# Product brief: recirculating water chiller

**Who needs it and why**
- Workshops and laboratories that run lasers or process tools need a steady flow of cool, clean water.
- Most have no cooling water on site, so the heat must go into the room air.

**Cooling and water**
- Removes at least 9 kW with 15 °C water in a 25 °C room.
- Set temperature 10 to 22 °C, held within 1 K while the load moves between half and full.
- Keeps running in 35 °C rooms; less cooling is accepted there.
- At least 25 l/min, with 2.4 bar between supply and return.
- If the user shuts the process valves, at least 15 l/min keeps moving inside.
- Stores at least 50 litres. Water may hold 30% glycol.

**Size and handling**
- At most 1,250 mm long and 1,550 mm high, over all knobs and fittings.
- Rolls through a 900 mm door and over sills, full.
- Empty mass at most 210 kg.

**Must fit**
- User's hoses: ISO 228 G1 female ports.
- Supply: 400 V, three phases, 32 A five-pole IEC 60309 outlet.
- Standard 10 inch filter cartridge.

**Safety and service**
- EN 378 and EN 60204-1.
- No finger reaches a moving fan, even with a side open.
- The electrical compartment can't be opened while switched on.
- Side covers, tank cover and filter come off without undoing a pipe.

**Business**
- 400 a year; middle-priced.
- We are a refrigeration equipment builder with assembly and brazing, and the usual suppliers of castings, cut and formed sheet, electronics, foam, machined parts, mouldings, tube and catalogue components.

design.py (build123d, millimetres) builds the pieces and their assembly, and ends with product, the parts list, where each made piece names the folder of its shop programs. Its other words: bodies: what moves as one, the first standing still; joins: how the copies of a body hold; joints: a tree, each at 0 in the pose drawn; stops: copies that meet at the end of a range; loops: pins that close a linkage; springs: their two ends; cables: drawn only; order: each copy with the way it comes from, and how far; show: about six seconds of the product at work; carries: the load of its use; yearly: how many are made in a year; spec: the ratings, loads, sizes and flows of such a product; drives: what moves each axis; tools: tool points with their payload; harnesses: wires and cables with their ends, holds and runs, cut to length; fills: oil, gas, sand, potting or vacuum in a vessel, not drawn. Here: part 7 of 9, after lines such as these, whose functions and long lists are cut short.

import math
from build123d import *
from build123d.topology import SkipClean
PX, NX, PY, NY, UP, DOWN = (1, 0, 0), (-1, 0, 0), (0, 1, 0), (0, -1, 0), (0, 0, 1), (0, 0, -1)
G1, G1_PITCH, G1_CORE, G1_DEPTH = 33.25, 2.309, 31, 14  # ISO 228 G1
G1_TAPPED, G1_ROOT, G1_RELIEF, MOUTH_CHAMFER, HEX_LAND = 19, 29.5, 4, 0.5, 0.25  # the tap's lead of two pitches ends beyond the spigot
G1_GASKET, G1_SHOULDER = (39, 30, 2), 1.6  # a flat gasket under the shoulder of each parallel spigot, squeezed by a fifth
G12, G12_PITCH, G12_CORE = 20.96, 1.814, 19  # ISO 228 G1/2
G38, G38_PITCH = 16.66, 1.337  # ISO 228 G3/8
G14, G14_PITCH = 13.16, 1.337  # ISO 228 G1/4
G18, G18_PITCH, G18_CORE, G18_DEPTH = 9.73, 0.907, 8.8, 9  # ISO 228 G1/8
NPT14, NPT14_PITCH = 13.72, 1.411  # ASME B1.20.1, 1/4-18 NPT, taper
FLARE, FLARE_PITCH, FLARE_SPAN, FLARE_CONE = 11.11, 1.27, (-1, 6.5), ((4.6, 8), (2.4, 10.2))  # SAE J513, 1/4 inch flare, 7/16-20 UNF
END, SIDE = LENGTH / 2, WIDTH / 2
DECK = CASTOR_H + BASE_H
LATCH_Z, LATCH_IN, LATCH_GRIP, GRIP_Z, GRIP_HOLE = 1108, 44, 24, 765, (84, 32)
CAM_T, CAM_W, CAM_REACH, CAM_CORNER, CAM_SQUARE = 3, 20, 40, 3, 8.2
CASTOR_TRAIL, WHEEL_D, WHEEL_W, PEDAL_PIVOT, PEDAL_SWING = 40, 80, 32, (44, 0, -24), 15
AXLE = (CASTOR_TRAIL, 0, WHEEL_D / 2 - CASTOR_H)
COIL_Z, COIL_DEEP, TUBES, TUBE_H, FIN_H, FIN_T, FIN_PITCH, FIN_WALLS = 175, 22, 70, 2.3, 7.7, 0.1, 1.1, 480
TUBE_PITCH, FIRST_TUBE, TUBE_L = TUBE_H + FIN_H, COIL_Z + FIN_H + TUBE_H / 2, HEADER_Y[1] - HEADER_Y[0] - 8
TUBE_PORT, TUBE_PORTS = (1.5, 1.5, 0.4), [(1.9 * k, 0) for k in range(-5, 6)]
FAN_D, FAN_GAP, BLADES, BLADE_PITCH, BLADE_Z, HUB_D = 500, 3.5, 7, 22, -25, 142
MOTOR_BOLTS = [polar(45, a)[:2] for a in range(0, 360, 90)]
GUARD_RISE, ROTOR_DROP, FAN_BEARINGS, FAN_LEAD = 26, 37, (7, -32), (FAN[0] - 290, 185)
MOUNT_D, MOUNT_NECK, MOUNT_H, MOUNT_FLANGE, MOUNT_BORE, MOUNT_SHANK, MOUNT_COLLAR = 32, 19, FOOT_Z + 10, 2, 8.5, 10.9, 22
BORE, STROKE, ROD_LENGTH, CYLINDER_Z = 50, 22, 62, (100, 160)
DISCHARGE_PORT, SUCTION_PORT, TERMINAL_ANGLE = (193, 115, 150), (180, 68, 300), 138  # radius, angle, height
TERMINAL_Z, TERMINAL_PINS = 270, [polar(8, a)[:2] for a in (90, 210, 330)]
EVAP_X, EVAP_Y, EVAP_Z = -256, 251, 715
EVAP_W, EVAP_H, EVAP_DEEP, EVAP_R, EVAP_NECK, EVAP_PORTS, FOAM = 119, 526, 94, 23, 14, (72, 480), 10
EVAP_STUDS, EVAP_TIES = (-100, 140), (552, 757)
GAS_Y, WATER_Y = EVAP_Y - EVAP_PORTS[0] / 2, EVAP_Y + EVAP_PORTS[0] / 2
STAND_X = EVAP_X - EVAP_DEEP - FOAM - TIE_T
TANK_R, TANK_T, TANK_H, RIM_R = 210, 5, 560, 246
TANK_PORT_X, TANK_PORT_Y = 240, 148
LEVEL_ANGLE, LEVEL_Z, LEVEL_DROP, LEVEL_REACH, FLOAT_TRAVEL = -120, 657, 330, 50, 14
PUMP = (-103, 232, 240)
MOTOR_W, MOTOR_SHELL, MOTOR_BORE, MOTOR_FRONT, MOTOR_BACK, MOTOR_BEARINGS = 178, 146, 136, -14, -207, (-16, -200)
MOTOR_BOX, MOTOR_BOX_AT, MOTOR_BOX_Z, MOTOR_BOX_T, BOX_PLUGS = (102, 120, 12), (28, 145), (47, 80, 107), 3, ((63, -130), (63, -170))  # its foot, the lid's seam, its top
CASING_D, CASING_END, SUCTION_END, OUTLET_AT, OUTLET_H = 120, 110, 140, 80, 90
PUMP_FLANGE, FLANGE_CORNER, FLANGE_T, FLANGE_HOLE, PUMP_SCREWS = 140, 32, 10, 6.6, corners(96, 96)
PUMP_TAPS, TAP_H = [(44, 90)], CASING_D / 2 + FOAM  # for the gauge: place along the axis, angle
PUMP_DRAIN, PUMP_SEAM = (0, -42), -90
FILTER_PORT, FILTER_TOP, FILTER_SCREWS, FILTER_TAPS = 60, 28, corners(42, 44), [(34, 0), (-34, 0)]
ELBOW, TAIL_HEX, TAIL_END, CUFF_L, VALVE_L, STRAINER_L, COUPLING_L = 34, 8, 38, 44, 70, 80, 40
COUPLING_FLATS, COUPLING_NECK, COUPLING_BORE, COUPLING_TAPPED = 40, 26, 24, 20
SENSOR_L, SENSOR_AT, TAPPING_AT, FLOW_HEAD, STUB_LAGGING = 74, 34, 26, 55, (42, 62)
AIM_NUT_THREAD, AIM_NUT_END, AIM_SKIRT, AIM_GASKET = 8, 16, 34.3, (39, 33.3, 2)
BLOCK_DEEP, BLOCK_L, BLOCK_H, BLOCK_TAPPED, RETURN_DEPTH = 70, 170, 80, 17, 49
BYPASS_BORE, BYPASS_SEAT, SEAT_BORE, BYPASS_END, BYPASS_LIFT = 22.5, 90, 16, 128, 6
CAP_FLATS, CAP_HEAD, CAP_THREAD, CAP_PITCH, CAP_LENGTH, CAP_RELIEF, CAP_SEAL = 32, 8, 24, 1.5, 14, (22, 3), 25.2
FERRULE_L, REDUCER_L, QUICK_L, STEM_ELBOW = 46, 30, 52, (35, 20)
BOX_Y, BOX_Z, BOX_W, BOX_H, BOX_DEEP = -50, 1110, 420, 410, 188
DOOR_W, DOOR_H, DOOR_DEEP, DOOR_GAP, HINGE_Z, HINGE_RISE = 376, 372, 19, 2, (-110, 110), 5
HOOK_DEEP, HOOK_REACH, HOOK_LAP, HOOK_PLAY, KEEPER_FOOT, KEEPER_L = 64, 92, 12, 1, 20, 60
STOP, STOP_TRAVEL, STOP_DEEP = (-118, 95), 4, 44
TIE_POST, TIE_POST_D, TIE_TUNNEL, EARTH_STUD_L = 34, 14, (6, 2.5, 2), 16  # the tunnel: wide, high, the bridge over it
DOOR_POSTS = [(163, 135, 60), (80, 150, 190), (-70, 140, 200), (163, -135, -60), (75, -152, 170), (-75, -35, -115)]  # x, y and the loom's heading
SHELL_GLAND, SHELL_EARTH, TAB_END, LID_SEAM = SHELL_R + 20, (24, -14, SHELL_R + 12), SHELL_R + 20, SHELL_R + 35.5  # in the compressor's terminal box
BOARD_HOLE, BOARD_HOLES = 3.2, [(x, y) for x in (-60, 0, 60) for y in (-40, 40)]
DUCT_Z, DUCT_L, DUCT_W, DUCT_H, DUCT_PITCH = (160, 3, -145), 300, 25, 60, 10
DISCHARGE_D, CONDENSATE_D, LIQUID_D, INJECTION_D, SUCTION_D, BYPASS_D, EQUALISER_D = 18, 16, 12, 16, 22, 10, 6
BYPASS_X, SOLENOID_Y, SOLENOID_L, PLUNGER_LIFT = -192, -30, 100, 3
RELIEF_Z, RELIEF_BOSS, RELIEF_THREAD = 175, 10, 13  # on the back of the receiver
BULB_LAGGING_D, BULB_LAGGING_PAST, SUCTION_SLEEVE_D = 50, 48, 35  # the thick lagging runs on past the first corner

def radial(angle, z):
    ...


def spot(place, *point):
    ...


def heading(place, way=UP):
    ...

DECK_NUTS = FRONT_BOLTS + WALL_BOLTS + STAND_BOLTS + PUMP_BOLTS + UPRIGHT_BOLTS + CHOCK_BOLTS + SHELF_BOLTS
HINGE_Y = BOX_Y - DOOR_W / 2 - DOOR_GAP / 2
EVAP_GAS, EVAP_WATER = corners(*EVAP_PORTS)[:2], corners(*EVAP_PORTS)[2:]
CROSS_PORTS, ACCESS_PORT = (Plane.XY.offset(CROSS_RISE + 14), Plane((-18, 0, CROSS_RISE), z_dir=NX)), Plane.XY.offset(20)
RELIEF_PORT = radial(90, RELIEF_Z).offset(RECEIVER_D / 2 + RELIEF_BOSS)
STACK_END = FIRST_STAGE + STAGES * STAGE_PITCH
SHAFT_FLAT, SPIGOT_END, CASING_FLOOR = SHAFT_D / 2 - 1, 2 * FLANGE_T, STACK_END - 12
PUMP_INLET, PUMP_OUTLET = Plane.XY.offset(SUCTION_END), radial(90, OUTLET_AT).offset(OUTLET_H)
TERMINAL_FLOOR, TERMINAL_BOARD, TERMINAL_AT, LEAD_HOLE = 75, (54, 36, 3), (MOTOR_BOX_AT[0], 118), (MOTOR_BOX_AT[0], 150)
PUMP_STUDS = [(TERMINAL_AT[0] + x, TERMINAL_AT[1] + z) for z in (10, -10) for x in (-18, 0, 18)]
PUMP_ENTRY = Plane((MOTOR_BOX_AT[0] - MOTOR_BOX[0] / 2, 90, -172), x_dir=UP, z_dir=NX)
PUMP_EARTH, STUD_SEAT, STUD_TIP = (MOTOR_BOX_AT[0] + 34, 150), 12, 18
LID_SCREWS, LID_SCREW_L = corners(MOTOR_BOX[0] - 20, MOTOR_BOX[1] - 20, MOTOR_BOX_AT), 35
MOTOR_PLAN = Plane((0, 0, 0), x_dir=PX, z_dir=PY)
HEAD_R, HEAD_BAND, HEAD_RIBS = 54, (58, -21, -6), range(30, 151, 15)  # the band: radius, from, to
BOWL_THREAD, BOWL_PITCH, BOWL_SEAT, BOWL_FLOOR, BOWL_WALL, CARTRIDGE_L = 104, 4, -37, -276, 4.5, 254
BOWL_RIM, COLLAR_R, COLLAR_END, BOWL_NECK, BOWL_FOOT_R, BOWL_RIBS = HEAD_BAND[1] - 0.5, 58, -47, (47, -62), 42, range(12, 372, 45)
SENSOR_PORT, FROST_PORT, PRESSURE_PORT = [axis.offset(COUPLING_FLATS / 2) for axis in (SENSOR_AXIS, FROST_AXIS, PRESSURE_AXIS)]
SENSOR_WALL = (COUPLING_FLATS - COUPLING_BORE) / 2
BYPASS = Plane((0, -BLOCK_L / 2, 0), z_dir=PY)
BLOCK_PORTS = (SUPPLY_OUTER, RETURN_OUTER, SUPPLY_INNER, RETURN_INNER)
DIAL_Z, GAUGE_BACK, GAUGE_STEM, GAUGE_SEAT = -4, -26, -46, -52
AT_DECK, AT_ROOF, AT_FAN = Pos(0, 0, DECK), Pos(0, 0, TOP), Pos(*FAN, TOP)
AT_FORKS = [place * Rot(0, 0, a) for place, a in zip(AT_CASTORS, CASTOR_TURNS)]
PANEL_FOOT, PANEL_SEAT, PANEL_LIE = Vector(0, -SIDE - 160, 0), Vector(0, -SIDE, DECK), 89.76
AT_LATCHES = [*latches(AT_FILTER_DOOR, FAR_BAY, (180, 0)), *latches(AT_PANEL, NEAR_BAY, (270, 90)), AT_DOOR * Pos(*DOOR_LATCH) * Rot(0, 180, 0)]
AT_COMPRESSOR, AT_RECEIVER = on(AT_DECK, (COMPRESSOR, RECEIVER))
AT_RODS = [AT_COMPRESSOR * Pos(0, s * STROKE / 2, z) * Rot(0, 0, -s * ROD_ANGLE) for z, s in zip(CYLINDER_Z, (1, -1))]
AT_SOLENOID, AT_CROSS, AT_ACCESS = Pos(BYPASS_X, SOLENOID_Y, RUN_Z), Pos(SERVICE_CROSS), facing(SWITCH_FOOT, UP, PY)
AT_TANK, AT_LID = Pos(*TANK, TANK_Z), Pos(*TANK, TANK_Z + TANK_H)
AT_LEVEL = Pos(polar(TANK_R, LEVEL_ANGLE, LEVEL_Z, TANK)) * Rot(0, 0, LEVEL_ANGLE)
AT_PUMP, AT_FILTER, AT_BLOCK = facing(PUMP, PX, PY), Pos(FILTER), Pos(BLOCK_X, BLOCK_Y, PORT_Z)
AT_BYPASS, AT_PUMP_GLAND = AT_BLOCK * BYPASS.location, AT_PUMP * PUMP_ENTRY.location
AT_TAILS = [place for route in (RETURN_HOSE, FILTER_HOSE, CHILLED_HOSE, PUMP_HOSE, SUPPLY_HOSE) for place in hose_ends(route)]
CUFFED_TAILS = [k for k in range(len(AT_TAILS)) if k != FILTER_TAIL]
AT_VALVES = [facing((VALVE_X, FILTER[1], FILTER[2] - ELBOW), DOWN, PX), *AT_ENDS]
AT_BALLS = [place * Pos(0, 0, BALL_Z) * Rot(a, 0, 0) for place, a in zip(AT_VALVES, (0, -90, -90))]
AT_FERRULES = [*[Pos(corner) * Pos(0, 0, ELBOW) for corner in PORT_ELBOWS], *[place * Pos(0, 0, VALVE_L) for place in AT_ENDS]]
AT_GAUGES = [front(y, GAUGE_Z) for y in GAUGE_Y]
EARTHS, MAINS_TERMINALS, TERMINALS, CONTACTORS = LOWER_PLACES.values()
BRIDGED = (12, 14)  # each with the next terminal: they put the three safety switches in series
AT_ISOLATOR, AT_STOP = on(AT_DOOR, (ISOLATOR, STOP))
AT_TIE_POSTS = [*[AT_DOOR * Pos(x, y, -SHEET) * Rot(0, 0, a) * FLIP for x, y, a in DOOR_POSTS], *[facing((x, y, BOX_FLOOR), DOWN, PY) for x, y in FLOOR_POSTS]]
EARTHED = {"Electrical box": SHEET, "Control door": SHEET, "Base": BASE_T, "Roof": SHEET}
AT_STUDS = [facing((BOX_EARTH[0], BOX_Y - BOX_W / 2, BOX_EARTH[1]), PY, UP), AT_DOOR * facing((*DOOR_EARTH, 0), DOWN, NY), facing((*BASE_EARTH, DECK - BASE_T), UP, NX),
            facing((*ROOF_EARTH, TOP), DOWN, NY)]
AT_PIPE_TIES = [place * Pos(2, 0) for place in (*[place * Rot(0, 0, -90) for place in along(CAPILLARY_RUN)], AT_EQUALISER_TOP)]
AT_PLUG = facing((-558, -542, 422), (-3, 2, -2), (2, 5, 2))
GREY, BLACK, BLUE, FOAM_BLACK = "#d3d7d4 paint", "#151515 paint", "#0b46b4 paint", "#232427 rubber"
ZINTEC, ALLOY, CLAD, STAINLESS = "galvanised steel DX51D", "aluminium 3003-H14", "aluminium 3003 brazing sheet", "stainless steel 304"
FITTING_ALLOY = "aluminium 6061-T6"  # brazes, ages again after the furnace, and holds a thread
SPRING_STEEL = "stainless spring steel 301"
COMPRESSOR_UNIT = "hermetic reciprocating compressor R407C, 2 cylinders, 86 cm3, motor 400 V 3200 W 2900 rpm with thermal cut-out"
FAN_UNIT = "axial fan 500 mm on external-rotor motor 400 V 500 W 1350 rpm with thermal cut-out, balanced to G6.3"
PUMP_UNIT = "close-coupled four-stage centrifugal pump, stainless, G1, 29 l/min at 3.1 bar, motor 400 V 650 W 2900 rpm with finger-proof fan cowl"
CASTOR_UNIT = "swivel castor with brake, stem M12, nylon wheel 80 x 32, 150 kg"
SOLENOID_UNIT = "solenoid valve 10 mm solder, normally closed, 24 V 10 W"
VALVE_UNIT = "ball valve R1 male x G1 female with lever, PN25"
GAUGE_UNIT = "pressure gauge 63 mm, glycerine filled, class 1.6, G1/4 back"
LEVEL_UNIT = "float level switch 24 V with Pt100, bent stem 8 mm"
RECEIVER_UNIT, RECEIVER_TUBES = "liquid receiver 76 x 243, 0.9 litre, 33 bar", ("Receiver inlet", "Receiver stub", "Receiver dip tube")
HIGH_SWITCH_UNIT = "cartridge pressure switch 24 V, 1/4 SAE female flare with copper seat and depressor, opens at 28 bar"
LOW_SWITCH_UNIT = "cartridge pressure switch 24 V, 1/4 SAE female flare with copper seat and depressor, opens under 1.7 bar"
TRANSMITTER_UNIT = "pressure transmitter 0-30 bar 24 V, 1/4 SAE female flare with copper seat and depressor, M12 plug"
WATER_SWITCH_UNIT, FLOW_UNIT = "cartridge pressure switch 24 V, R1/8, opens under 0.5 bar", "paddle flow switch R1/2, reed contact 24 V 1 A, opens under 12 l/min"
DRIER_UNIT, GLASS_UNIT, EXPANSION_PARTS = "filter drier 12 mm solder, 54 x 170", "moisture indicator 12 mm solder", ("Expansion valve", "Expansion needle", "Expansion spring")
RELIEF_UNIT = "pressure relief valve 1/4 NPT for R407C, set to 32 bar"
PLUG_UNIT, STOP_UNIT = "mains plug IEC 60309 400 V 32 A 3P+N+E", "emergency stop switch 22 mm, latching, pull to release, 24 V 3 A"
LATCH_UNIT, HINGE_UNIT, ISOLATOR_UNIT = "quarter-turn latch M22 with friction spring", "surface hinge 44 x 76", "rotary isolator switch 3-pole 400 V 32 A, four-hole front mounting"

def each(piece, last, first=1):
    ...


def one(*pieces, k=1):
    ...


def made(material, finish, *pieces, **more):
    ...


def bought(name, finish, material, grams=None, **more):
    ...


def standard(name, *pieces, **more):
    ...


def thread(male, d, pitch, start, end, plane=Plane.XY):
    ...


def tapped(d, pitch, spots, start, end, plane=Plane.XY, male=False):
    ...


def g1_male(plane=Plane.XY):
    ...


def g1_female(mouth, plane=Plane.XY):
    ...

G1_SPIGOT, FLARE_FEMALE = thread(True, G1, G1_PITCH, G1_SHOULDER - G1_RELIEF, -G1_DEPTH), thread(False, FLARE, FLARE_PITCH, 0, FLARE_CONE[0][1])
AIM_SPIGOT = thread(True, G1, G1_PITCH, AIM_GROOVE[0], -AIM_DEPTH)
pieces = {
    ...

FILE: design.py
    **made(ZINTEC, BLACK, "Filter rail", "Rail bracket", "Fan deck", "Deck rib", "Evaporator stand", "Tank upright", "Tank chock", "Drier bracket"),
    **made(ZINTEC, "zinc steel", "Gear plate", "Gauge clamp", "Interlock hook"),
    **made(ALLOY, GREY, "Service panel", "Filter door"),
    **made("steel DC01", BLACK, "Fan ring"),
    **made("aluminium 6063-T6", "aluminium", "Fan spacer", "Plate spacer"),
    **made(CLAD, "#1b1c1f paint", "Fin strip", "Header plug"),
    # the headers' tube is clad outside with 4045 filler
    **made(ALLOY, "#1b1c1f paint", "Inlet header", "Return header", "Coil channel"), **made(FITTING_ALLOY, "#1b1c1f paint", "Gas stub", "Liquid stub"),
    **made("free-cutting steel 11SMnPb30", "zinc steel", "Mount sleeve"),
    **made("copper", "copper", "Compressor pipe", "Discharge pipe", "Hot gas pipe", "Bypass inlet pipe", "Bypass outlet pipe", "Condensate pipe", "Receiver pipe",
           "Drier pipe", "Liquid pipe", "Injection pipe", "Evaporator inlet pipe", "Suction pipe", "Equaliser pipe"),
    **made("brass CW617N", "brass", "Gas flange", "Liquid flange"),
    **made("foam", FOAM_BLACK, "Evaporator wrap", "Evaporator face foam", "Evaporator back foam", "Tank jacket", "Tank pad", "Pump jacket", "Pump end foam",
           "Boss cuff", "Tap cuff", "Tail cuff", "Chilled sleeve", "Pump sleeve"),
    **made("HDPE", "#1a1a1a plastic", "Tank", "Overflow pipe"),
    **made("HDPE", "#1a1a1a plastic", "Tank inlet", threads=[g1_female(WATER_Y - ELBOW - TANK_PORT_Y)]),
    **made("HDPE", "#1a1a1a plastic", "Tank outlet", threads=[g1_female(PUMP[1] - ELBOW - TANK_PORT_Y)]),
    **made("ABS", "#dcd9d3 plastic", "Tank lid"),
    **made(SPRING_STEEL, "stainless steel", "Bypass spring"),
    **made("stainless steel 303", "stainless steel", "Port coupling", threads=[G1_SPIGOT, thread(False, G1, G1_PITCH, COUPLING_L, COUPLING_L - COUPLING_TAPPED)]),
    **made("brass C360", "brass", "Sensor coupling", threads=[
        AIM_SPIGOT, thread(False, G1, G1_PITCH, SENSOR_L, SENSOR_L - COUPLING_TAPPED), thread(False, G18, G18_PITCH, 0, -SENSOR_WALL, PRESSURE_PORT)]),
    **made("brass C360", "brass", "Flow coupling", threads=[
        AIM_SPIGOT, thread(False, G1, G1_PITCH, SENSOR_L, SENSOR_L - COUPLING_TAPPED), thread(False, G12, G12_PITCH, 0, -SENSOR_WALL, SENSOR_PORT),
        thread(False, G18, G18_PITCH, 0, -SENSOR_WALL, FROST_PORT)]),
    **made("brass C360", "brass", "Coupling nut", threads=[thread(False, G1, G1_PITCH, G1_SHOULDER, AIM_NUT_THREAD)]),
    **made("brass C360", "brass", "Bypass cap", threads=[thread(True, CAP_THREAD, CAP_PITCH, CAP_RELIEF[1], CAP_LENGTH)]),
    **made("stainless steel 303", "stainless steel", "Bypass poppet"),
    **made("acetal (POM)", "#1a1a1a plastic", "Port block", threads=[
        *[g1_female(0, mouth) for mouth in BLOCK_PORTS], thread(False, CAP_THREAD, CAP_PITCH, CAP_RELIEF[1], BLOCK_TAPPED, BYPASS)]),
    **made("acrylic", "clear", "Controller fascia"),
    **made("FR4", "green plastic", "Controller board"),

    # pump bolts, flange screws and the receiver bolt are set in medium threadlocker
    **standard("ISO4017 M6x16", "Wall bolt", "Roof bolt", "Fan motor bolt", "Stand bolt", "Upright bolt", "Chock bolt", "Drier bolt", "Pump bolt"), **standard("ISO4017 M6x90", "Block bolt"),
    **dict.fromkeys(("Cam bolt", "Hook bolt"), bought("serrated flange bolt M6x10, DIN 6921", "zinc steel", "steel", threads=[thread(True, 6, 1, 0, -10)])),
    **standard("ISO4017 M6x65", "Guard bolt"), **standard("ISO4017 M8x40", "Mount bolt"),
    **standard("ISO4017 M8x16", "Receiver bolt", material=STAINLESS, finish="stainless steel"),
    **standard("ISO7089 M6", "Roof washer", "Stand washer", "Upright washer", "Chock washer", "Drier washer", "Pump washer", "Block washer"),
    **standard("ISO4762 M5x16", "Flange screw"), **standard("ISO7045 M3x6", "Board screw"),
    **standard("ISO4032 M6", "Plate nut", "Earth nut"), **standard("ISO7040 M6", "Guard nut", "Block nut"), **standard("ISO7040 M8", "Mount nut", "Evaporator nut"),
    **standard("CLINCH M6", "Deck nut", "Roof nut"), **standard("STUD M6x20", "Plate stud"), **standard("STUD M6x16", "Earth stud", "Tie post stud"),
    **standard("STANDOFF M3x12", "Board standoff"), **standard("ISO4032 M4", "Ring nut"), **standard("GLAND M12", "Sensor gland", finish="#b4b8bc plastic"),
    **standard("TAPPING 4.2x9.5", "Rail screw", "Grille screw", "Air filter screw", "Condenser screw", "Clip screw", "Box screw", "Gear screw", "Hinge screw", "Stay screw", "Tie mount screw"),
    **standard("TAPPING 4.2x13", "Filter screw", "Isolator screw"), **standard("RIVET 4x5", "Beam rivet"), **standard("GLAND M16", "Gland", "Pump gland", finish="#b4b8bc plastic"),
    **standard("ORING 93x3", "Bowl O-ring", material="rubber EPDM"),
    **standard("ORING 22x2", "Cap O-ring", material="rubber EPDM"), **standard("ORING 29x3", "Coupling O-ring", material="rubber EPDM"),
    **standard("ORING 18x2", "Gas O-ring", material="rubber HNBR"), **standard("ORING 16x2", "Liquid O-ring", material="rubber HNBR"),

    "Castor nut": bought("weld nut M12, DIN 929", "steel", "mild steel S235", threads=[thread(False, 12, 1.75, 0, 10)]),
    "Castor plate": bought(CASTOR_UNIT, "zinc steel", "steel", 150, threads=[thread(True, 12, 1.75, 0, 20)]),
    "Castor fork": bought(CASTOR_UNIT, "zinc steel", "steel", 290),
    "Castor wheel": bought(CASTOR_UNIT, "#e4e0d0 plastic", "PA6", 130),
    "Castor pedal": bought(CASTOR_UNIT, "zinc steel", "steel", 80),
    "Recessed grip": bought("snap-in recessed grip 94 x 40", "black plastic", "PA6", 20, flexible=True),  # only its catches flex
    "Latch housing": bought(LATCH_UNIT, "chrome", "zinc", 45, threads=[thread(True, 22, 1.5, 0, 20)]),
    "Latch spindle": bought(LATCH_UNIT, "chrome", "zinc", 25, threads=[thread(False, 6, 1, LATCH_GRIP + 2.8, LATCH_GRIP - 9)]),
    "Latch cam": bought(f"straight cam for quarter-turn latch, {CAM_REACH} long, square 8", "zinc steel", "steel"),
    **dict.fromkeys(("Latch nut", "Lamp nut", "Stop nut"), bought("lock nut M22x1.5", "zinc steel", "steel", threads=[thread(False, 22, 1.5, 0, 5)])),
    "Gland nut": bought("lock nut M16x1.5", "#b4b8bc plastic", "PA6", threads=[thread(False, 16, 1.5, 0, 5)]),
    **dict.fromkeys(("Drain nut", "Sight nut", "Bleed nut"), bought("bulkhead nut M16x1.5", "brass", "brass CW617N", threads=[thread(False, 16, 1.5, 0, 5)])),
    "Wide gland": bought("cable gland M16x1.5, clamping 5 to 10", "#b4b8bc plastic", "PA6", threads=[thread(True, 16, 1.5, 0, -8)]),
    "Twin gland": bought("cable gland M16x1.5 with an insert for two leads of 4", "#b4b8bc plastic", "PA6", threads=[thread(True, 16, 1.5, 0, -8)]),
    "Sensor gland nut": bought("lock nut M12x1.5", "#b4b8bc plastic", "PA6", threads=[thread(False, 12, 1.5, 0, 5)]),
    "Mains gland": bought("cable gland M25x1.5", "#b4b8bc plastic", "PA6", threads=[thread(True, 25, 1.5, 0, -8)]),
    "Mains gland nut": bought("lock nut M25x1.5", "#b4b8bc plastic", "PA6", threads=[thread(False, 25, 1.5, 0, 6)]),
    "Tank gland": bought("gland cap nut M16x1.5", "#b4b8bc plastic", "PA6", threads=[thread(False, 16, 1.5, 0, 16)]),
    "Grommet": bought("grommet 8 x 12", "black rubber", "rubber EPDM"),
    "Air filter": bought("washable aluminium mesh air filter 514 x 674 x 9", "aluminium", "aluminium 5052-H32", 700),

    "Fan guard": bought("wire fan guard and motor carrier 500", BLACK, "steel", 1900),
    "Fan stator": bought(FAN_UNIT, BLACK, "aluminium A380", 600, threads=tapped(6, 1, MOTOR_BOLTS, GUARD_RISE, 12)),
    "Fan winding": bought(FAN_UNIT, "copper", "steel", 2700),
    "Fan bearing": bought(FAN_UNIT, "steel", "bearing steel 100Cr6", 45),
    "Fan rotor": bought(FAN_UNIT, BLACK, "steel", 2100),
    **dict.fromkeys(("Fan hub", "Fan blade"), bought(FAN_UNIT, BLACK, "steel")),

    # 38 kg in all, without its oil
    "Compressor sump": bought(COMPRESSOR_UNIT, BLUE, "steel", 6200),
    "Compressor dome": bought(COMPRESSOR_UNIT, BLUE, "steel", 7900, threads=tapped(4, 0.7, [SHELL_EARTH], 0, 6, radial(TERMINAL_ANGLE, TERMINAL_Z), True)),
    "Compressor terminal box": bought(COMPRESSOR_UNIT, BLUE, "PA6", 125),
    "Compressor terminal lid": bought(COMPRESSOR_UNIT, BLUE, "PA6", 25),
    "Discharge elbow": bought(COMPRESSOR_UNIT, "brass", "brass CW617N", 300),
    "Suction elbow": bought(COMPRESSOR_UNIT, "brass", "brass CW617N", 300),
    "Compressor spring": bought(COMPRESSOR_UNIT, "steel", "spring steel", 50),
    "Compressor block": bought(COMPRESSOR_UNIT, "cast iron", "cast iron", 7200),
    "Compressor head": bought(COMPRESSOR_UNIT, "cast iron", "cast iron", 700),
    "Compressor valve plate": bought(COMPRESSOR_UNIT, "steel", "steel", 310),
    "Compressor reed": bought(COMPRESSOR_UNIT, "stainless steel", "stainless spring steel 301"),
    "Compressor head screw": bought(COMPRESSOR_UNIT, "blackened steel", "steel", 11),
    "Compressor feedthrough": bought(COMPRESSOR_UNIT, "nickel", "steel", 30),
    "Compressor winding": bought(COMPRESSOR_UNIT, "copper", "copper", 800),
    "Compressor shock loop": bought(COMPRESSOR_UNIT, "copper", "copper", 200),
    "Compressor stator": bought(COMPRESSOR_UNIT, "steel", "steel", 6500),
    "Compressor crank": bought(COMPRESSOR_UNIT, "steel", "steel", 1900),
    "Compressor rotor": bought(COMPRESSOR_UNIT, "steel", "steel", 3200),
    "Compressor muffler": bought(COMPRESSOR_UNIT, "zinc steel", "steel", 480),
    "Compressor intake": bought(COMPRESSOR_UNIT, "zinc steel", "steel", 110),
    "Compressor gasket": bought(COMPRESSOR_UNIT, "copper", "copper"),
    "Compressor reed stop": bought(COMPRESSOR_UNIT, "steel", "steel"),
    "Compressor rod": bought(COMPRESSOR_UNIT, "aluminium", "aluminium A380", 60),
    "Compressor piston": bought(COMPRESSOR_UNIT, "aluminium", "aluminium A380", 120),
    "Oil glass": bought(COMPRESSOR_UNIT, "blackened steel", "steel"),
    "Oil window": bought(COMPRESSOR_UNIT, "clear", "glass"),
    "Charging port": bought(COMPRESSOR_UNIT, "brass", "brass CW617N"),
    "Crankcase heater": bought("self-regulating PTC crankcase heater 230 V 35 W with spring clip", "white plastic", "aluminium 6061-T6", 40),
    "Compressor mount": bought(f"compressor mounting grommet {MOUNT_D} x {MOUNT_H}", "black rubber", "rubber NR"),

    "Flat tube": bought(f"multiport extruded tube {COIL_DEEP} x {TUBE_H}, {len(TUBE_PORTS)} ports, braze coated, 45 bar, cut to {TUBE_L}", "#6d7076 paint", ALLOY),
    "Evaporator": bought("brazed plate heat exchanger 119 x 526, 40 plates, 10 kW, 45 bar", "stainless steel", "stainless steel 316", 10500, threads=[
        *tapped(G1, G1_PITCH, EVAP_WATER, EVAP_NECK, -2), *tapped(8, 1.25, [(0, z) for z in EVAP_STUDS], STAND_X - EVAP_X, STAND_X - EVAP_X - 14, male=True)]),
    "Evaporator tie": bought("cable tie 7.5 x 540", "black plastic", "PA6", flexible=True),
    "Tank tie": bought("pair of cable ties 7.5 x 750", "black plastic", "PA6", flexible=True),
    "Capillary tie": bought("cable tie 2.5 x 100", "black plastic", "PA6", flexible=True),
    "Vibration absorber": bought("braided vibration absorber 18 mm solder x 250", "stainless steel", "copper", 260),
    "Service port": bought("access valve 1/4 SAE with cap, solder saddle for tube 18", "brass", "brass CW617N"),
    "Service cross": bought("access cross 3 x 1/4 SAE flare with valve cores and cap, solder saddle for tube 16", "brass", "brass CW617N", threads=[
        thread(True, FLARE, FLARE_PITCH, *FLARE_SPAN, mouth) for mouth in CROSS_PORTS]),
    "Access valve": bought("access fitting 1/4 SAE flare with valve core, solder saddle for tube 22", "brass", "brass CW617N", threads=[thread(True, FLARE, FLARE_PITCH, *FLARE_SPAN, ACCESS_PORT)]),
    "Hot gas tee": bought("solder tee 18 x 10 x 18", "copper", "copper"),
    "Injection tee": bought("solder tee 16 x 10 x 16", "copper", "copper"),
    "Pipe clip": bought("snap-in pipe clip 18", "black plastic", "PA6-GF30"),
    "Solenoid body": bought(SOLENOID_UNIT, "brass", "brass CW617N", 200),
    "Solenoid plunger": bought(SOLENOID_UNIT, "stainless steel", "stainless steel 430", 30),
    "Solenoid spring": bought(SOLENOID_UNIT, "stainless steel", "stainless spring steel 301"),
    "Solenoid coil": bought(SOLENOID_UNIT, "#1283d6 plastic", "PBT-GF30", 270),
    "Solenoid plug": bought(SOLENOID_UNIT, "#7c8084 plastic", "PA6", 40),
    "High pressure switch": bought(HIGH_SWITCH_UNIT, "brass", "brass CW617N", 35, threads=[FLARE_FEMALE]),
    "Low pressure switch": bought(LOW_SWITCH_UNIT, "brass", "brass CW617N", 35, threads=[FLARE_FEMALE]),
    "High switch cap": bought(HIGH_SWITCH_UNIT, "#d8dadb plastic", "PBT-GF30"),
    "Low switch cap": bought(LOW_SWITCH_UNIT, "#d8dadb plastic", "PBT-GF30"),
    "Water pressure switch": bought(WATER_SWITCH_UNIT, "brass", "brass CW617N", 50, threads=[thread(True, G18, G18_PITCH, 0, -7)]),
    "Water switch cap": bought(WATER_SWITCH_UNIT, "black plastic", "PBT-GF30"),
    "Flow switch": bought(FLOW_UNIT, "brass", "brass CW617N", 70, threads=[thread(True, G12, G12_PITCH, 3, -8)]),
    "Flow paddle": bought(FLOW_UNIT, "stainless steel", SPRING_STEEL),
    "Frost sensor": bought("screw-in temperature sensor NTC 10k, R1/8, 5 V", "stainless steel", "stainless steel 316", 25, threads=[thread(True, G18, G18_PITCH, 0, -7)]),
    "Pressure transmitter": bought(TRANSMITTER_UNIT, "stainless steel", STAINLESS, 80, threads=[FLARE_FEMALE]),
    "Transmitter plug": bought(TRANSMITTER_UNIT, "black plastic", "PA6", 15),
    "Receiver": bought(RECEIVER_UNIT, "#0c0c0c paint", "mild steel S235", 1250, threads=[thread(False, 8, 1.25, 0, 14.5), thread(False, NPT14, NPT14_PITCH, 0, -RELIEF_BOSS - 2, RELIEF_PORT)]),
    "Relief valve": bought(RELIEF_UNIT, "brass", "brass CW617N", threads=[thread(True, NPT14, NPT14_PITCH, 0, -RELIEF_THREAD)]),
    "Relief disc": bought(RELIEF_UNIT, "brass", "brass CW617N"),
    "Relief spring": bought(RELIEF_UNIT, "stainless steel", "stainless spring steel 301"),
    **dict.fromkeys(RECEIVER_TUBES, bought(RECEIVER_UNIT, "copper", "copper")),
    "Filter drier": bought(DRIER_UNIT, BLACK, "mild steel S235", 290),
    "Drier core": bought(DRIER_UNIT, "#c9b99a plastic", "alumina", 110),
    "Drier clip": bought("worm-drive hose clip 50-70", "stainless steel", STAINLESS, flexible=True),
    "Sight glass": bought(GLASS_UNIT, "brass", "brass CW617N", 120),
    "Sight window": bought(GLASS_UNIT, "clear", "glass"),
    # the valve's charge caps the suction pressure, so that warm water overloads neither compressor nor condenser
    **dict.fromkeys(EXPANSION_PARTS, bought("thermostatic expansion valve R407C 10 kW, MOP +15, 12 x 16 mm, external equaliser", "stainless steel", STAINLESS)),
    "Sensing bulb": bought("expansion valve bulb 10 x 50", "copper", "copper", 25),
    "Bulb strap": bought("bulb strap clip 12 x 0.5", "copper", "copper", flexible=True),

    **dict.fromkeys(("Return hose", "Filter hose", "Chilled hose", "Pump hose", "Supply hose"), bought("reinforced water hose 25 x 33, 10 bar", "black rubber", "rubber EPDM")),
    **dict.fromkeys(("Return sleeve", "Filter sleeve", "Supply sleeve"), bought("insulating foam tube 33 x 56", FOAM_BLACK, "foam")),

    "Suction sleeve": bought(f"insulating foam tube {SUCTION_D} x {SUCTION_SLEEVE_D}", FOAM_BLACK, "foam"),
    **dict.fromkeys(("Elbow lagging", "Valve lagging", "Injection lagging", "Bulb lagging", "Inlet lagging", "Outlet lagging", "Flange lagging", "Sensor lagging", "Coupling lagging",
                     "Expansion lagging", "Suction lagging", "Evaporator tape", "Pump tape", "Sleeve tape", "Foot tape", "Seam tape", "Lid tape"),
                    bought("self-adhesive insulating foam tape 50 x 2", FOAM_BLACK, "foam")),
    "Level stem": bought(LEVEL_UNIT, "stainless steel", "stainless steel 316", 130, threads=[thread(True, 16, 1.5, -TANK_T, 14, Plane.YZ)]),
    "Level boot": bought(LEVEL_UNIT, "black plastic", "rubber", 2),
    **dict.fromkeys(("Level washer", "Sight washer", "Bleed washer"), bought("flat sealing washer 16 x 23 x 2", "black rubber", "rubber EPDM")),
    "Sight elbow": bought("bulkhead compression elbow M16x1.5 for tube 10", "brass", "brass CW617N", threads=[thread(True, 16, 1.5, 0, -15)]),
    "Bleed elbow": bought("bulkhead compression elbow M16x1.5 for tube 6", "black plastic", "acetal (POM)", threads=[thread(True, 16, 1.5, 0, -15)]),
    "Level float": bought(LEVEL_UNIT, "white plastic", "PP", 10),
    "Pump motor": bought(PUMP_UNIT, BLACK, "aluminium A380", 3820, threads=[*tapped(6, 1, PUMP_SCREWS, 0, MOTOR_FRONT), thread(False, 16, 1.5, 0, -10, PUMP_ENTRY),
                                                                            *tapped(4, 0.7, LID_SCREWS, MOTOR_BOX_Z[1], MOTOR_BOX_Z[2] - LID_SCREW_L - 2, MOTOR_PLAN),
                                                                            *tapped(4, 0.7, [PUMP_EARTH], STUD_SEAT, STUD_TIP, MOTOR_PLAN.offset(TERMINAL_FLOOR), True)]),
    "Pump terminal lid": bought(PUMP_UNIT, BLACK, "aluminium A380", 164),
    "Pump lid screw": bought("slotted screw M4x35, comes with the pump", BLACK, "steel", 4, threads=[thread(True, 4, 0.7, 0, -LID_SCREW_L)]),
    "Pump winding": bought(PUMP_UNIT, "copper", "steel", 3700),
    "Pump bearing": bought(PUMP_UNIT, "steel", "bearing steel 100Cr6", 65),
    "Pump shaft": bought(PUMP_UNIT, "stainless steel", STAINLESS, 2600, threads=[thread(True, 8, 1.25, STACK_END - 1, STACK_END + 11)]),
    "Pump terminals": bought(PUMP_UNIT, "brass", "bakelite", 45, threads=tapped(4, 0.7, PUMP_STUDS[:3], STUD_SEAT, STUD_TIP, MOTOR_PLAN.offset(TERMINAL_FLOOR), True)),
    "Pump fan": bought(PUMP_UNIT, "black plastic", "PP", 60),
    "Pump casing": bought(PUMP_UNIT, "stainless steel", STAINLESS, threads=[
        g1_female(0, PUMP_INLET), g1_female(0, PUMP_OUTLET), *tapped(G18, G18_PITCH, [PUMP_DRAIN], CASING_END, CASING_FLOOR),
        *[thread(False, G18, G18_PITCH, TAP_H, TAP_H - G18_DEPTH, radial(a, z)) for z, a in PUMP_TAPS]]),
    **dict.fromkeys(("Seal plate", "Outlet cage", "Impeller", "Stage chamber"), bought(PUMP_UNIT, "stainless steel", STAINLESS)),
    "Impeller nut": bought(PUMP_UNIT, "stainless steel", STAINLESS, threads=[thread(False, 8, 1.25, 0, 9.2)]),
    "Casing screw": bought(PUMP_UNIT, "blackened steel", "steel", threads=[thread(True, 6, 1, 0, -30)]),
    "Casing O-ring": bought(PUMP_UNIT, "black rubber", "rubber EPDM"),
    "Seal cup": bought(PUMP_UNIT, "black rubber", "rubber EPDM", 2),
    "Seal seat": bought(PUMP_UNIT, "white plastic", "alumina", 10),
    "Seal head": bought(PUMP_UNIT, "stainless steel", STAINLESS, 20),
    "Filter head": bought("filter head 10 inch, G1, 8 bar", "#0a68e0 plastic", "PP", 380, threads=[
        *[thread(False, G1, G1_PITCH, FILTER_PORT, FILTER_PORT - G1_TAPPED, port) for port in (Plane.YZ, -Plane.YZ)], *tapped(G18, G18_PITCH, FILTER_TAPS, FILTER_TOP, FILTER_TOP - 10),
        thread(True, BOWL_THREAD, BOWL_PITCH, HEAD_BAND[1], BOWL_SEAT)]),
    "Filter bowl": bought("filter bowl 10 inch, 8 bar", "#0a68e0 plastic", "PP", 480, threads=[thread(False, BOWL_THREAD, BOWL_PITCH, BOWL_RIM, BOWL_SEAT)]),
    "Filter cartridge": bought("filter cartridge 10 inch, 100 micron", "white plastic", "PP", 130),
    "Elbow": bought("elbow R1 male x G1 female", "brass", "brass CW617N", threads=[g1_female(ELBOW), g1_male((-Plane.YZ).offset(-ELBOW))]),
    "Port elbow": bought("elbow R1 male x G1 female", "bronze", "brass CW617N", threads=[g1_female(ELBOW), g1_male((-Plane.YZ).offset(-ELBOW))]),
    "Valve body": bought(VALVE_UNIT, "nickel", "brass CW617N", 330, threads=[g1_male(), g1_female(VALVE_L)]),
    "Valve ball": bought(VALVE_UNIT, "chrome", "brass CW617N", 150),
    "Blue valve grip": bought(VALVE_UNIT, "#14204a plastic", "PVC", 30),
    "Red valve grip": bought(VALVE_UNIT, "#c0281e plastic", "PVC", 30),
    "Strainer": bought("Y strainer R1 male x G1 female", "brass", "brass CW617N", 450, threads=[g1_male(), g1_female(STRAINER_L)]),
    "Reducing socket": bought("reducing socket G1 x G3/8", "brass", "brass CW617N", threads=[g1_female(G1_DEPTH), thread(False, G38, G38_PITCH, REDUCER_L, G1_DEPTH + 1)]),
    "Quick nipple": bought("quick-release nipple R3/8", "chrome", STAINLESS, threads=[thread(True, G38, G38_PITCH, 0, -10)]),
    "Hose tail": bought("hose tail G1 x 25, flat sealing, 41 across flats", "brass", "brass CW617N", threads=[G1_SPIGOT]),
    **dict.fromkeys(("Tail gasket", "Coupling gasket"), bought("flat gasket 30 x 39 x 2, 85 Shore A", "black rubber", "rubber EPDM")),
    "Nut gasket": bought("flat gasket 33.3 x 39 x 2, 85 Shore A", "black rubber", "rubber EPDM"),
    "Hose clip": bought("worm-drive hose clip 25-40", "stainless steel", STAINLESS),
    "Hose ferrule": bought("crimped hose end R1 male", "stainless steel", STAINLESS, 140, threads=[g1_male()]),
    "Push fitting": bought("push-in fitting R1/8 for tube 6", "nickel", "brass C360", threads=[thread(True, G18, G18_PITCH, 0, -6)]),
    "Drain fitting": bought("push-in fitting R1/8 for tube 10", "nickel", "brass C360", threads=[thread(True, G18, G18_PITCH, 0, -6)]),
    "Drain union": bought("push-in union for tube 10", "black plastic", "acetal (POM)"),
    "Stem elbow": bought("plug-in stem elbow 6", "black plastic", "acetal (POM)"),
    "Drain plug": bought("bulkhead drain fitting M16x1.5 with stem 10 and cap", "nickel", "brass C360", threads=[thread(True, 16, 1.5, 0, -10)]),

    "Gauge case": bought(GAUGE_UNIT, "chrome", STAINLESS, 190, threads=[thread(True, G14, G14_PITCH, GAUGE_BACK, GAUGE_STEM)]),
    **dict.fromkeys(("Pump dial", "Filter dial"), bought(GAUGE_UNIT, "white paint", "aluminium 5052-H32", 7)),  # 0 to 10 bar, and 0 to 2.5 bar
    "Gauge needle": bought(GAUGE_UNIT, BLACK, "aluminium 5052-H32", 1),
    "Gauge window": bought(GAUGE_UNIT, "clear", "PC", 6),
    "Gauge nut": bought("lock nut G1/4", "brass", "brass C360", threads=[thread(False, G14, G14_PITCH, 0, 6)]),
    "Gauge washer": bought("flat sealing washer 5 x 11 x 2", "black rubber", "rubber EPDM"),
    "Gauge connector": bought("push-in fitting G1/4 female for tube 6", "nickel", "brass C360", threads=[thread(False, G14, G14_PITCH, GAUGE_STEM + 8, GAUGE_STEM - 1.6)]),
    "DIN rail": bought("top-hat rail 35 x 7.5 x 340", "zinc steel", "steel"),
    "Wiring duct": bought("slotted wiring duct 25 x 60 x 300", "#8a8f93 plastic", "PVC"),
    "Duct cover": bought("snap-on duct cover 25 x 300", "#8a8f93 plastic", "PVC", flexible=True),  # only its lips flex
    "End bracket": bought("end bracket for top-hat rail 35", "#a9adb0 plastic", "PA6 V0", 6),
    "Motor breaker": bought("motor circuit breaker 3-pole 400 V with overload release, two push-in clamps of 1 to 6 mm2 to a pole", "#d8dadb plastic", "PA6 V0", 280),
    "Contactor": bought("contactor 3-pole 400 V 12 A, coil 24 V 4 W", "#4a4e52 plastic", "PA6 V0", 330),
    "Control breaker": bought("miniature circuit breaker 230 V C2", "#d8dadb plastic", "PA6 V0", 120),
    "Phase monitor": bought("phase sequence relay 400 V", "#8a8f93 plastic", "PA6 V0", 100),
    "Power supply": bought("rail power supply 230 V to 24 V 60 W", "#4a4e52 plastic", "PC V0", 200),
    "Fan controller": bought("fan speed controller 400 V 2 A, 0-10 V input", "#8a8f93 plastic", "PC V0", 260),
    "Earth lug": bought("crimp ring terminal M6, 4 to 6 mm2", "tin", "copper"),
    **dict.fromkeys(("Earth washer", "Toothed washer", "Wall washer", "Guard washer"), bought("toothed lock washer M6, DIN 6797", "zinc steel", "spring steel")),  # they earth through the paint
    "Door seal": bought("self-adhesive foam strip 12 x 5", FOAM_BLACK, "foam"),
    "Air seal": bought("self-adhesive foam strip 12 x 12", FOAM_BLACK, "foam"),
    "Terminal": bought("rail terminal 2.5 mm2", "#a9adb0 plastic", "PA6 V0", 10),
    "Mains terminal": bought("rail terminal 4 mm2, 800 V 32 A", "#a9adb0 plastic", "PA6 V0", 12),
    "Warning sign": bought("self-adhesive warning sign 24 x 22, lightning flash, live until the plug is pulled", "#f2c500 plastic", "PVC"),
    "Earth terminal": bought("rail earth terminal 4 mm2", "#7fb52a plastic", "PA6 V0", 20),
    "Terminal bridge": bought("plug-in bridge for rail terminals, 2 poles at 5.2", "#d0201c plastic", "copper", 2),
    "Breaker busbar": bought("insulated plug-in three-phase busbar for three motor breakers, 63 A", "#a9adb0 plastic", "copper", 70),
    "Plug shroud": bought(PLUG_UNIT, "#d0201c plastic", "PA6", 220),
    "Plug nut": bought(PLUG_UNIT, "#e8e8e8 plastic", "PA6", 30),
    "Plug pin": bought(PLUG_UNIT, "brass", "brass CW617N"),
    "Plug earth pin": bought(PLUG_UNIT, "brass", "brass CW617N"),
    "Tie post": bought("stand-off cable tie mount for an M6 stud, 34 high", "black plastic", "PA6", threads=[thread(False, 6, 1, 0, EARTH_STUD_L + 2)]),
    "Tie mount": bought("screw-on cable tie mount 26 x 14", "black plastic", "PA6"),
    "Hinge frame leaf": bought(HINGE_UNIT, BLACK, "zinc"),
    "Hinge door leaf": bought(HINGE_UNIT, BLACK, "zinc"),
    "Display": bought("LED display module, 4 digits, 72 x 26, 5 V", "#7a1010 plastic", "PC", 18),
    "Key": bought("tact switch 12 x 12 with round cap, 24 V", "#8a8f93 plastic", "PA6", 2),
    "Isolator body": bought(ISOLATOR_UNIT, "#4a4e52 plastic", "PA6 V0", 160),
    "Isolator spindle": bought(ISOLATOR_UNIT, "zinc steel", "steel", 30, threads=[thread(False, 6, 1, -HOOK_DEEP - 2.8, 9 - HOOK_DEEP)]),
    "Isolator plate": bought("isolator front plate 64 x 64, four holes", "#f2c500 plastic", "PA6"),
    "Isolator knob": bought("isolator knob 48", "#d0201c plastic", "PA6"),
    "Stop body": bought(STOP_UNIT, "#f2c500 plastic", "PA6 V0", 30, threads=[thread(True, 22, 1.5, 0, -14)]),
    "Stop button": bought(STOP_UNIT, "#d0201c plastic", "PA6 V0", 15),
    "Run lamp": bought("LED pilot lamp 22 mm 24 V, green", "#1f9d3a plastic", "PC", 20, threads=[thread(True, 22, 1.5, 0, -14)]),
    "Alarm lamp": bought("LED pilot lamp 22 mm 24 V, red", "#d0201c plastic", "PC", 20, threads=[thread(True, 22, 1.5, 0, -14)]),
}


def latch_parts(*numbers):
    return [copy for k in numbers for copy in one("Latch housing", "Latch nut", k=k)]


VALVES, HOSE_ENDS, NEEDLES = ("inlet valve", "supply valve", "return valve"), ("supply end", "return end"), ("pump gauge", "filter gauge")
VALVE_GRIPS = ["Blue valve grip-1", *each("Red valve grip", 2)]
LATCHES = ("filter door latch 1", "filter door latch 2", "panel latch 1", "panel latch 2", "control door latch")
LATCH_HOSTS = ("filter door", "filter door", "service panel", "service panel", "control door")
EARTH_PARTS = ("Earth stud", "Earth washer", "Earth lug", "Earth nut")
FOUR = range(1, 5)
(DOOR_STUDS, FLOOR_STUDS), (DOOR_TIE_POSTS, FLOOR_TIE_POSTS) = [(each(piece, len(DOOR_POSTS)), each(piece, len(AT_TIE_POSTS), len(DOOR_POSTS) + 1)) for piece in ("Tie post stud", "Tie post")]

bodies = {
    "frame": ["Base-1"],
    "fan": one("Fan rotor", "Fan hub") + each("Fan blade", BLADES),
    "pump": one("Pump shaft", "Pump fan", "Seal head", "Impeller", "Impeller nut"),
    "compressor": one("Compressor crank", "Compressor rotor"),
    **{f"{part} {k}": [f"Compressor {part}-{k}"] for part in ("rod", "piston") for k in (1, 2)},
    "hot gas valve": ["Solenoid plunger-1"],
    "bypass": ["Bypass poppet-1"],
    "float": ["Level float-1"],
    "lid": ["Tank lid-1", *each("Lid tape", 2)],
    "filter bowl": one("Filter bowl", "Bowl O-ring", "Filter cartridge"),
    **{name: [f"Valve ball-{k}", grip] for k, (name, grip) in enumerate(zip(VALVES, VALVE_GRIPS), 1)},
    **{name: [f"Gauge needle-{k}"] for k, name in enumerate(NEEDLES, 1)},
    "filter door": ["Filter door-1", "Recessed grip-1", *latch_parts(1, 2)],
    "service panel": ["Service panel-1", "Recessed grip-2", *latch_parts(3, 4)],
    "control door": [*one("Control door", "Hook stirrup", "Controller board", "Display", "Controller fascia", "Isolator body", "Isolator plate", "Run lamp", "Alarm lamp", "Stop body", "Stop nut"),
                     *latch_parts(5), *one(*EARTH_PARTS, k=2), *each("Key", 4), *each("Lamp nut", 2), *DOOR_STUDS, *DOOR_TIE_POSTS, *each("Isolator screw", 4),
                     *each("Hinge door leaf", 2), *each("Hinge screw", 4), *each("Board standoff", len(BOARD_HOLES)), *each("Board screw", len(BOARD_HOLES)), "Warning sign-2"],
    "isolator": one("Isolator spindle", "Isolator knob", "Interlock hook", "Hook bolt"),
    "stop button": ["Stop button-1"],
    **{name: one("Latch spindle", "Latch cam", "Cam bolt", k=k) for k, name in enumerate(LATCHES, 1)},
    **{f"{part} {k}": [f"Castor {part}-{k}"] for part in ("fork", "wheel", "pedal") for k in FOUR},
    "plug": one("Plug shroud", "Plug nut", "Plug earth pin") + each("Plug pin", 4),
    "supply end": ["Hose ferrule-3", "Valve body-2", *one("Strainer", "Reducing socket", "Quick nipple")],
    "return end": ["Hose ferrule-4", "Valve body-3", *one("Reducing socket", "Quick nipple", k=2)],
}


def joint(name, kind, place, axis=UP, span=None, on="frame", **more):
    return {"name": name, "type": kind, "on": on, "moves": name, "at": tuple(place.position), "axis": heading(place, axis), **({"range": span} if span else {}), **more}


PANEL_CARRY = PANEL_SEAT - PANEL_FOOT
DOOR_SILL, DOOR_TILT = (0, SIDE, DECK), 17.4  # the filter door tilts out until its tabs bind in their slots, and is then lifted away
joints = [
    joint("fan", "hinge", AT_FAN),
    joint("pump", "hinge", AT_PUMP),
    joint("compressor", "hinge", AT_COMPRESSOR * Pos(0, 0, 200)),
    *[joint(f"rod {k}", "hinge", place, on="compressor") for k, place in enumerate(AT_RODS, 1)],
    *[joint(f"piston {k}", "slide", Pos(spot(place, ROD_LENGTH, 0, 0)), PX, [-10.1, 12]) for k, place in enumerate(AT_RODS, 1)],
    joint("hot gas valve", "slide", AT_SOLENOID, UP, [0, PLUNGER_LIFT]),
    joint("bypass", "slide", AT_BYPASS, DOWN, [0, BYPASS_LIFT]),
    joint("float", "slide", AT_LEVEL * Pos(-LEVEL_REACH, 0, -LEVEL_DROP), UP, [0, FLOAT_TRAVEL], holds_by="load"),
    joint("lid", "slide", AT_LID, UP, [0, 150], loose=True),  # its two tapes also stick to the tank's jacket, and are peeled off first
    joint("filter bowl", "screw", AT_FILTER, DOWN, [0, 1440], pitch=BOWL_PITCH, comes_out=True),
    *[joint(name, "hinge", Pos(spot(place, 0, 0, FERRULE_L)), slack=True) for name, place in zip(HOSE_ENDS, AT_FERRULES[2:])],
    *[joint(name, "hinge", place, PX, span, host, holds_by=one("Valve body", "Valve ball", k=k))
      for k, (name, place, span, host) in enumerate(zip(VALVES, AT_BALLS, ([-90, 0], [0, 90], [0, 90]), ("frame", *HOSE_ENDS)), 1)],
    *[joint(name, "hinge", place, DOWN, [0, 270], holds_by="load") for name, place in zip(NEEDLES, AT_GAUGES)],
    joint("filter door", "hinge", Pos(DOOR_SILL), NX, [0, DOOR_TILT], after=dict.fromkeys(LATCHES[:2], 90), holds_by="hand", lifts_off=True),
    joint("service panel", "turn-slide", Pos(PANEL_FOOT), PANEL_CARRY.normalized(), {"slide": [0, PANEL_CARRY.length], "turn": [0, PANEL_LIE]}, about=NX, loose=True),
    joint("control door", "hinge", Pos(-END - HINGE_RISE, HINGE_Y, BOX_Z), UP, [0, 165], after={LATCHES[4]: 90}, holds_by="hand"),
    joint("isolator", "hinge", AT_ISOLATOR, DOWN, [0, 90], "control door", holds_by=one("Isolator body", "Isolator spindle")),
    joint("stop button", "slide", AT_STOP, DOWN, [0, STOP_TRAVEL], "control door", holds_by=one("Stop body", "Stop button")),  # by its own latch
    *[joint(name, "hinge", place, UP, [-90, 0] if host == "service panel" else [0, 90], host, holds_by=one("Latch housing", "Latch spindle", k=k))
      for k, (name, place, host) in enumerate(zip(LATCHES, AT_LATCHES, LATCH_HOSTS), 1)],
    *[joint(f"fork {k}", "hinge", place) for k, place in enumerate(AT_FORKS, 1)],
    *[joint(f"wheel {k}", "hinge", place * Pos(AXLE), PY, on=f"fork {k}") for k, place in enumerate(AT_FORKS, 1)],
    *[joint(f"pedal {k}", "hinge", place * Pos(PEDAL_PIVOT), PY, [0, PEDAL_SWING], f"fork {k}", holds_by=one("Castor fork", "Castor pedal", k=k)) for k, place in enumerate(AT_FORKS, 1)],
    joint("plug", "ball", AT_PLUG, slack=True),
]

stops = [
    *[{"joint": "hot gas valve", "at": at, "between": one("Solenoid plunger", "Solenoid body")} for at in (0, PLUNGER_LIFT)],
    *[{"joint": "float", "at": at, "between": one("Level float", "Level stem")} for at in (0, FLOAT_TRAVEL)],
    *[{"joint": "stop button", "at": at, "between": one("Stop button", "Stop body")} for at in (0, STOP_TRAVEL)],
    {"joint": "bypass", "at": 0, "between": one("Bypass poppet", "Port block")},
    {"joint": "bypass", "at": BYPASS_LIFT, "between": one("Bypass poppet", "Bypass cap")},
    {"joint": "filter door", "at": DOOR_TILT, "between": one("Filter door", "Base")},
    {"joint": "control door", "at": 0, "between": one("Control door", "Door seal")},
]


def to(host, how, copies):
    return [[copy, host, how] for copy in copies]


def chain(how, *names):
    return [[a, b, how] for a, b in zip(one(*names), one(*names[1:]))]


HOSES = ("Return", "Filter", "Chilled", "Pump", "Supply")
UPPER_GEAR = [*each("Motor breaker", 3), *one("Control breaker", "Phase monitor", "Power supply", "Fan controller"), *each("End bracket", 2)]
LOWER_GEAR = [*each("Contactor", 3), *each("Terminal", len(TERMINALS)), *each("Mains terminal", len(MAINS_TERMINALS)), *each("Earth terminal", len(EARTHS))]
joins = [
    # spot welds in sheet; the beams and castor channels are MIG welded, the tank's sockets hot-gas welded
    *to("Base-1", "weld", each("Cross beam", 2) + each("Castor channel", 2)), *to("Roof-1", "weld", one("Near lintel", "Far lintel")),
    ["Rail bracket-1", "Front wall-1", "weld"], ["Rail bracket-2", "Rear wall-1", "weld"], *to("Fan deck-1", "weld", one("Fan ring", "Deck rib")),
    ["Front post-1", "Front wall-1", "weld"], ["Rear post-1", "Rear wall-1", "weld"], ["Stand stay-1", "Front post-1", "weld"], ["Hook stirrup-1", "Control door-1", "weld"],
    *to("Electrical box-1", "weld", one("Box floor", "Box top", "Door frame", "Loom bracket")), *to("Box floor-1", "weld", one("Door frame", "Door keeper")), ["Door frame-1", "Box top-1", "weld"],
    *to("Tank-1", "weld", one("Tank inlet", "Tank outlet", "Overflow pipe")),
    # self-clinching nuts, studs and standoffs hold by the sheet that flows into their undercut, not by interference
    *to("Base-1", "press", each("Deck nut", len(DECK_NUTS))), *to("Castor channel-1", "weld", each("Castor nut", 2)), *to("Castor channel-2", "weld", each("Castor nut", 4, 3)),
    *[[nut, host, "press"] for nut, host in zip(each("Roof nut", 8), 2 * one("Front wall", "Front post") + 2 * one("Rear wall", "Rear post"))],
    *to("Electrical box-1", "press", each("Plate stud", 4)), *to("Control door-1", "press", each("Board standoff", len(BOARD_HOLES)) + DOOR_STUDS), *to("Box floor-1", "press", FLOOR_STUDS),
    *[[f"Earth stud-{k}", f"{sheet}-1", "press"] for k, sheet in enumerate(EARTHED, 1)],
    # as sold, the knob is held by its screw, the heater by its spring clip, and the stems by the push-in fittings' collets
    ["Isolator knob-1", "Isolator spindle-1", "press"], ["Crankcase heater-1", "Compressor sump-1", "press"], *[[*one("Stem elbow", "Push fitting", k=k), "press"] for k in (1, 2)],
    ["Drain plug-1", "Drain union-1", "press"], ["Filter cartridge-1", "Filter bowl-1", "press"], ["Pump winding-1", "Pump motor-1", "press"], ["Pump fan-1", "Pump shaft-1", "press"],
    ["Recessed grip-1", "Filter door-1", "snap"], ["Recessed grip-2", "Service panel-1", "snap"], ["Pipe clip-1", "Hot gas pipe-1", "snap"],
    # the condenser is furnace brazed as one
    *[[f"Flat tube-{k}", other, "braze"] for k in range(1, TUBES + 1) for other in (f"Fin strip-{k}", f"Fin strip-{k + 1}", "Inlet header-1", "Return header-1")],
    ["Fin strip-1", "Coil channel-1", "braze"], [f"Fin strip-{TUBES + 1}", "Coil channel-2", "braze"],
    *to("Inlet header-1", "braze", each("Coil channel", 2)), *to("Return header-1", "braze", each("Coil channel", 2)),
    *to("Inlet header-1", "braze", each("Header plug", 3) + one("Gas stub", "Liquid stub")), *to("Return header-1", "braze", each("Header plug", 5, 4)),
    # "solder" on the refrigerant lines is torch brazing under nitrogen
    *chain("solder", "Discharge elbow", "Compressor pipe", "Vibration absorber", "Discharge pipe", "Hot gas tee", "Hot gas pipe", "Gas flange"),
    *chain("solder", "Hot gas tee", "Bypass inlet pipe", "Solenoid body", "Bypass outlet pipe", "Injection tee"),
    *chain("solder", "Liquid flange", "Condensate pipe", "Receiver inlet"), *to("Receiver-1", "solder", one(*RECEIVER_TUBES)),
    *chain("solder", "Receiver dip tube", "Receiver pipe", "Filter drier", "Drier pipe", "Sight glass", "Liquid pipe", "Expansion valve",
           "Injection pipe", "Injection tee", "Evaporator inlet pipe", "Evaporator", "Suction pipe", "Suction elbow"),
    *chain("solder", "Expansion valve", "Equaliser pipe", "Suction pipe", "Access valve"), *chain("solder", "Service port", "Discharge pipe"), *chain("solder", "Service cross", "Condensate pipe"),
    *to("Controller board-1", "solder", ["Display-1", *each("Key", 4)]),
    *to("Bulb strap-1", "clamp", one("Sensing bulb", "Suction pipe")), *to("Drier clip-1", "clamp", one("Filter drier", "Drier bracket")),
    *[[f"{part}-{2 * k + end}", f"{name} hose-1", how] for k, name in enumerate(HOSES) for end in (1, 2) for part, how in (("Hose clip", "clamp"), ("Hose tail", "press"))],
    *to("DIN rail-1", "snap", UPPER_GEAR), *to("DIN rail-2", "snap", LOWER_GEAR), *[[*one("Duct cover", "Wiring duct", k=k + 1), "snap"] for k in range(len(DUCT_Z))],
    *[[f"Terminal bridge-{k}", f"Terminal-{first + n}", "press"] for k, first in enumerate(BRIDGED, 1) for n in (0, 1)],
    *to("Breaker busbar-1", "press", each("Motor breaker", 3)),
    *to("Warning sign-1", "glue", each("Mains terminal", len(MAINS_TERMINALS))), ["Warning sign-2", "Control door-1", "glue"],
    *to("Evaporator-1", "glue", one("Evaporator wrap", "Evaporator face foam", "Evaporator back foam")), *to("Evaporator wrap-1", "tie", each("Evaporator tie", 2)),
    ["Tank pad-1", "Tank jacket-1", "glue"], *to("Tank jacket-1", "tie", each("Tank tie", 2)), *to("Tank jacket-1", "glue", one("Foot tape", "Seam tape")),
    *to("Equaliser pipe-1", "tie", each("Capillary tie", len(AT_PIPE_TIES))), ["Expansion lagging-1", "Expansion valve-1", "glue"],
    ["Suction lagging-1", "Suction elbow-1", "glue"], ["Evaporator tape-1", "Evaporator wrap-1", "glue"], ["Sleeve tape-1", "Pump sleeve-1", "glue"],
    *to("Tank lid-1", "glue", each("Lid tape", 2)), ["Pump tape-1", "Pump jacket-1", "glue"], *to("Pump casing-1", "glue", one("Pump jacket", "Pump end foam", "Flange lagging") + each("Boss cuff", 2)),
    *[[f"{name} sleeve-1", f"{name} hose-1", "glue"] for name in HOSES], ["Suction sleeve-1", "Suction pipe-1", "glue"], ["Injection lagging-1", "Injection pipe-1", "glue"],
    *[[f"Tail cuff-{k}", f"{HOSES[tail // 2]} sleeve-1", "glue"] for k, tail in enumerate(CUFFED_TAILS, 1)],
    *[[f"Elbow lagging-{k}", f"Elbow-{k + 1}", "glue"] for k in FOUR], *to("Filter rail-1", "glue", each("Tap cuff", 2)),
    ["Sensor lagging-1", "Flow coupling-1", "glue"], ["Coupling lagging-1", "Sensor coupling-1", "glue"],
    ["Valve lagging-1", "Valve body-1", "glue"], ["Bulb lagging-1", "Suction pipe-1", "glue"], ["Inlet lagging-1", "Elbow-1", "glue"], ["Outlet lagging-1", "Filter sleeve-1", "glue"],
    ["Controller fascia-1", "Control door-1", "glue"], ["Door seal-1", "Door frame-1", "glue"], ["Air seal-1", "Inlet header-1", "glue"], ["Air seal-2", "Return header-1", "glue"],
]


def put(copies, way=None, travel=40):
    return {"put": [copies] if isinstance(copies, str) else copies, **({"from": way, "travel": travel} if way else {})}


def carry(copies, *path):
    return {**put(copies), "path": [tuple(move) for move in path]}


def wrap(*copies, how="wound"):
    return [{"put": [copy], "in_place": how} for copy in copies]


def group(name, *steps):
    return {"group": name, "steps": list(steps)}


def fit_latch(k):
    inward, outward = heading(AT_LATCHES[k - 1]), heading(AT_LATCHES[k - 1], DOWN)
    return [put(one("Latch housing", "Latch spindle", k=k), outward, 60), *[put(copy, inward, 80) for copy in one("Latch nut", "Latch cam", "Cam bolt", k=k)]]


def fit_earth(k):
    stud, *others = one(*EARTH_PARTS, k=k)
    return [put(stud, heading(AT_STUDS[k - 1], DOWN)), *[put(copy, heading(AT_STUDS[k - 1])) for copy in others]]


def fit_tail(k):
    return [put(copy, heading(AT_TAILS[k - 1]), 60) for copy in one("Tail gasket", "Hose tail", k=k)]


def fit_coupling(name, k):
    return [group(name.lower(), put(f"{name}-1"), put(f"Coupling O-ring-{k}", NX), put(f"Coupling nut-{k}", NX), put(f"Nut gasket-{k}", NX)), put(f"@{name.lower()}", PX)]


def fit_bulkheads(name, count, place):
    return [put(each(f"{name} {part}", count), heading(place, way)) for part, way in (("washer", UP), ("elbow", UP), ("nut", DOWN))]


def fit_valve(k):
    return put([*one("Valve body", "Valve ball", k=k), VALVE_GRIPS[k - 1]], heading(AT_VALVES[k - 1]), 80)
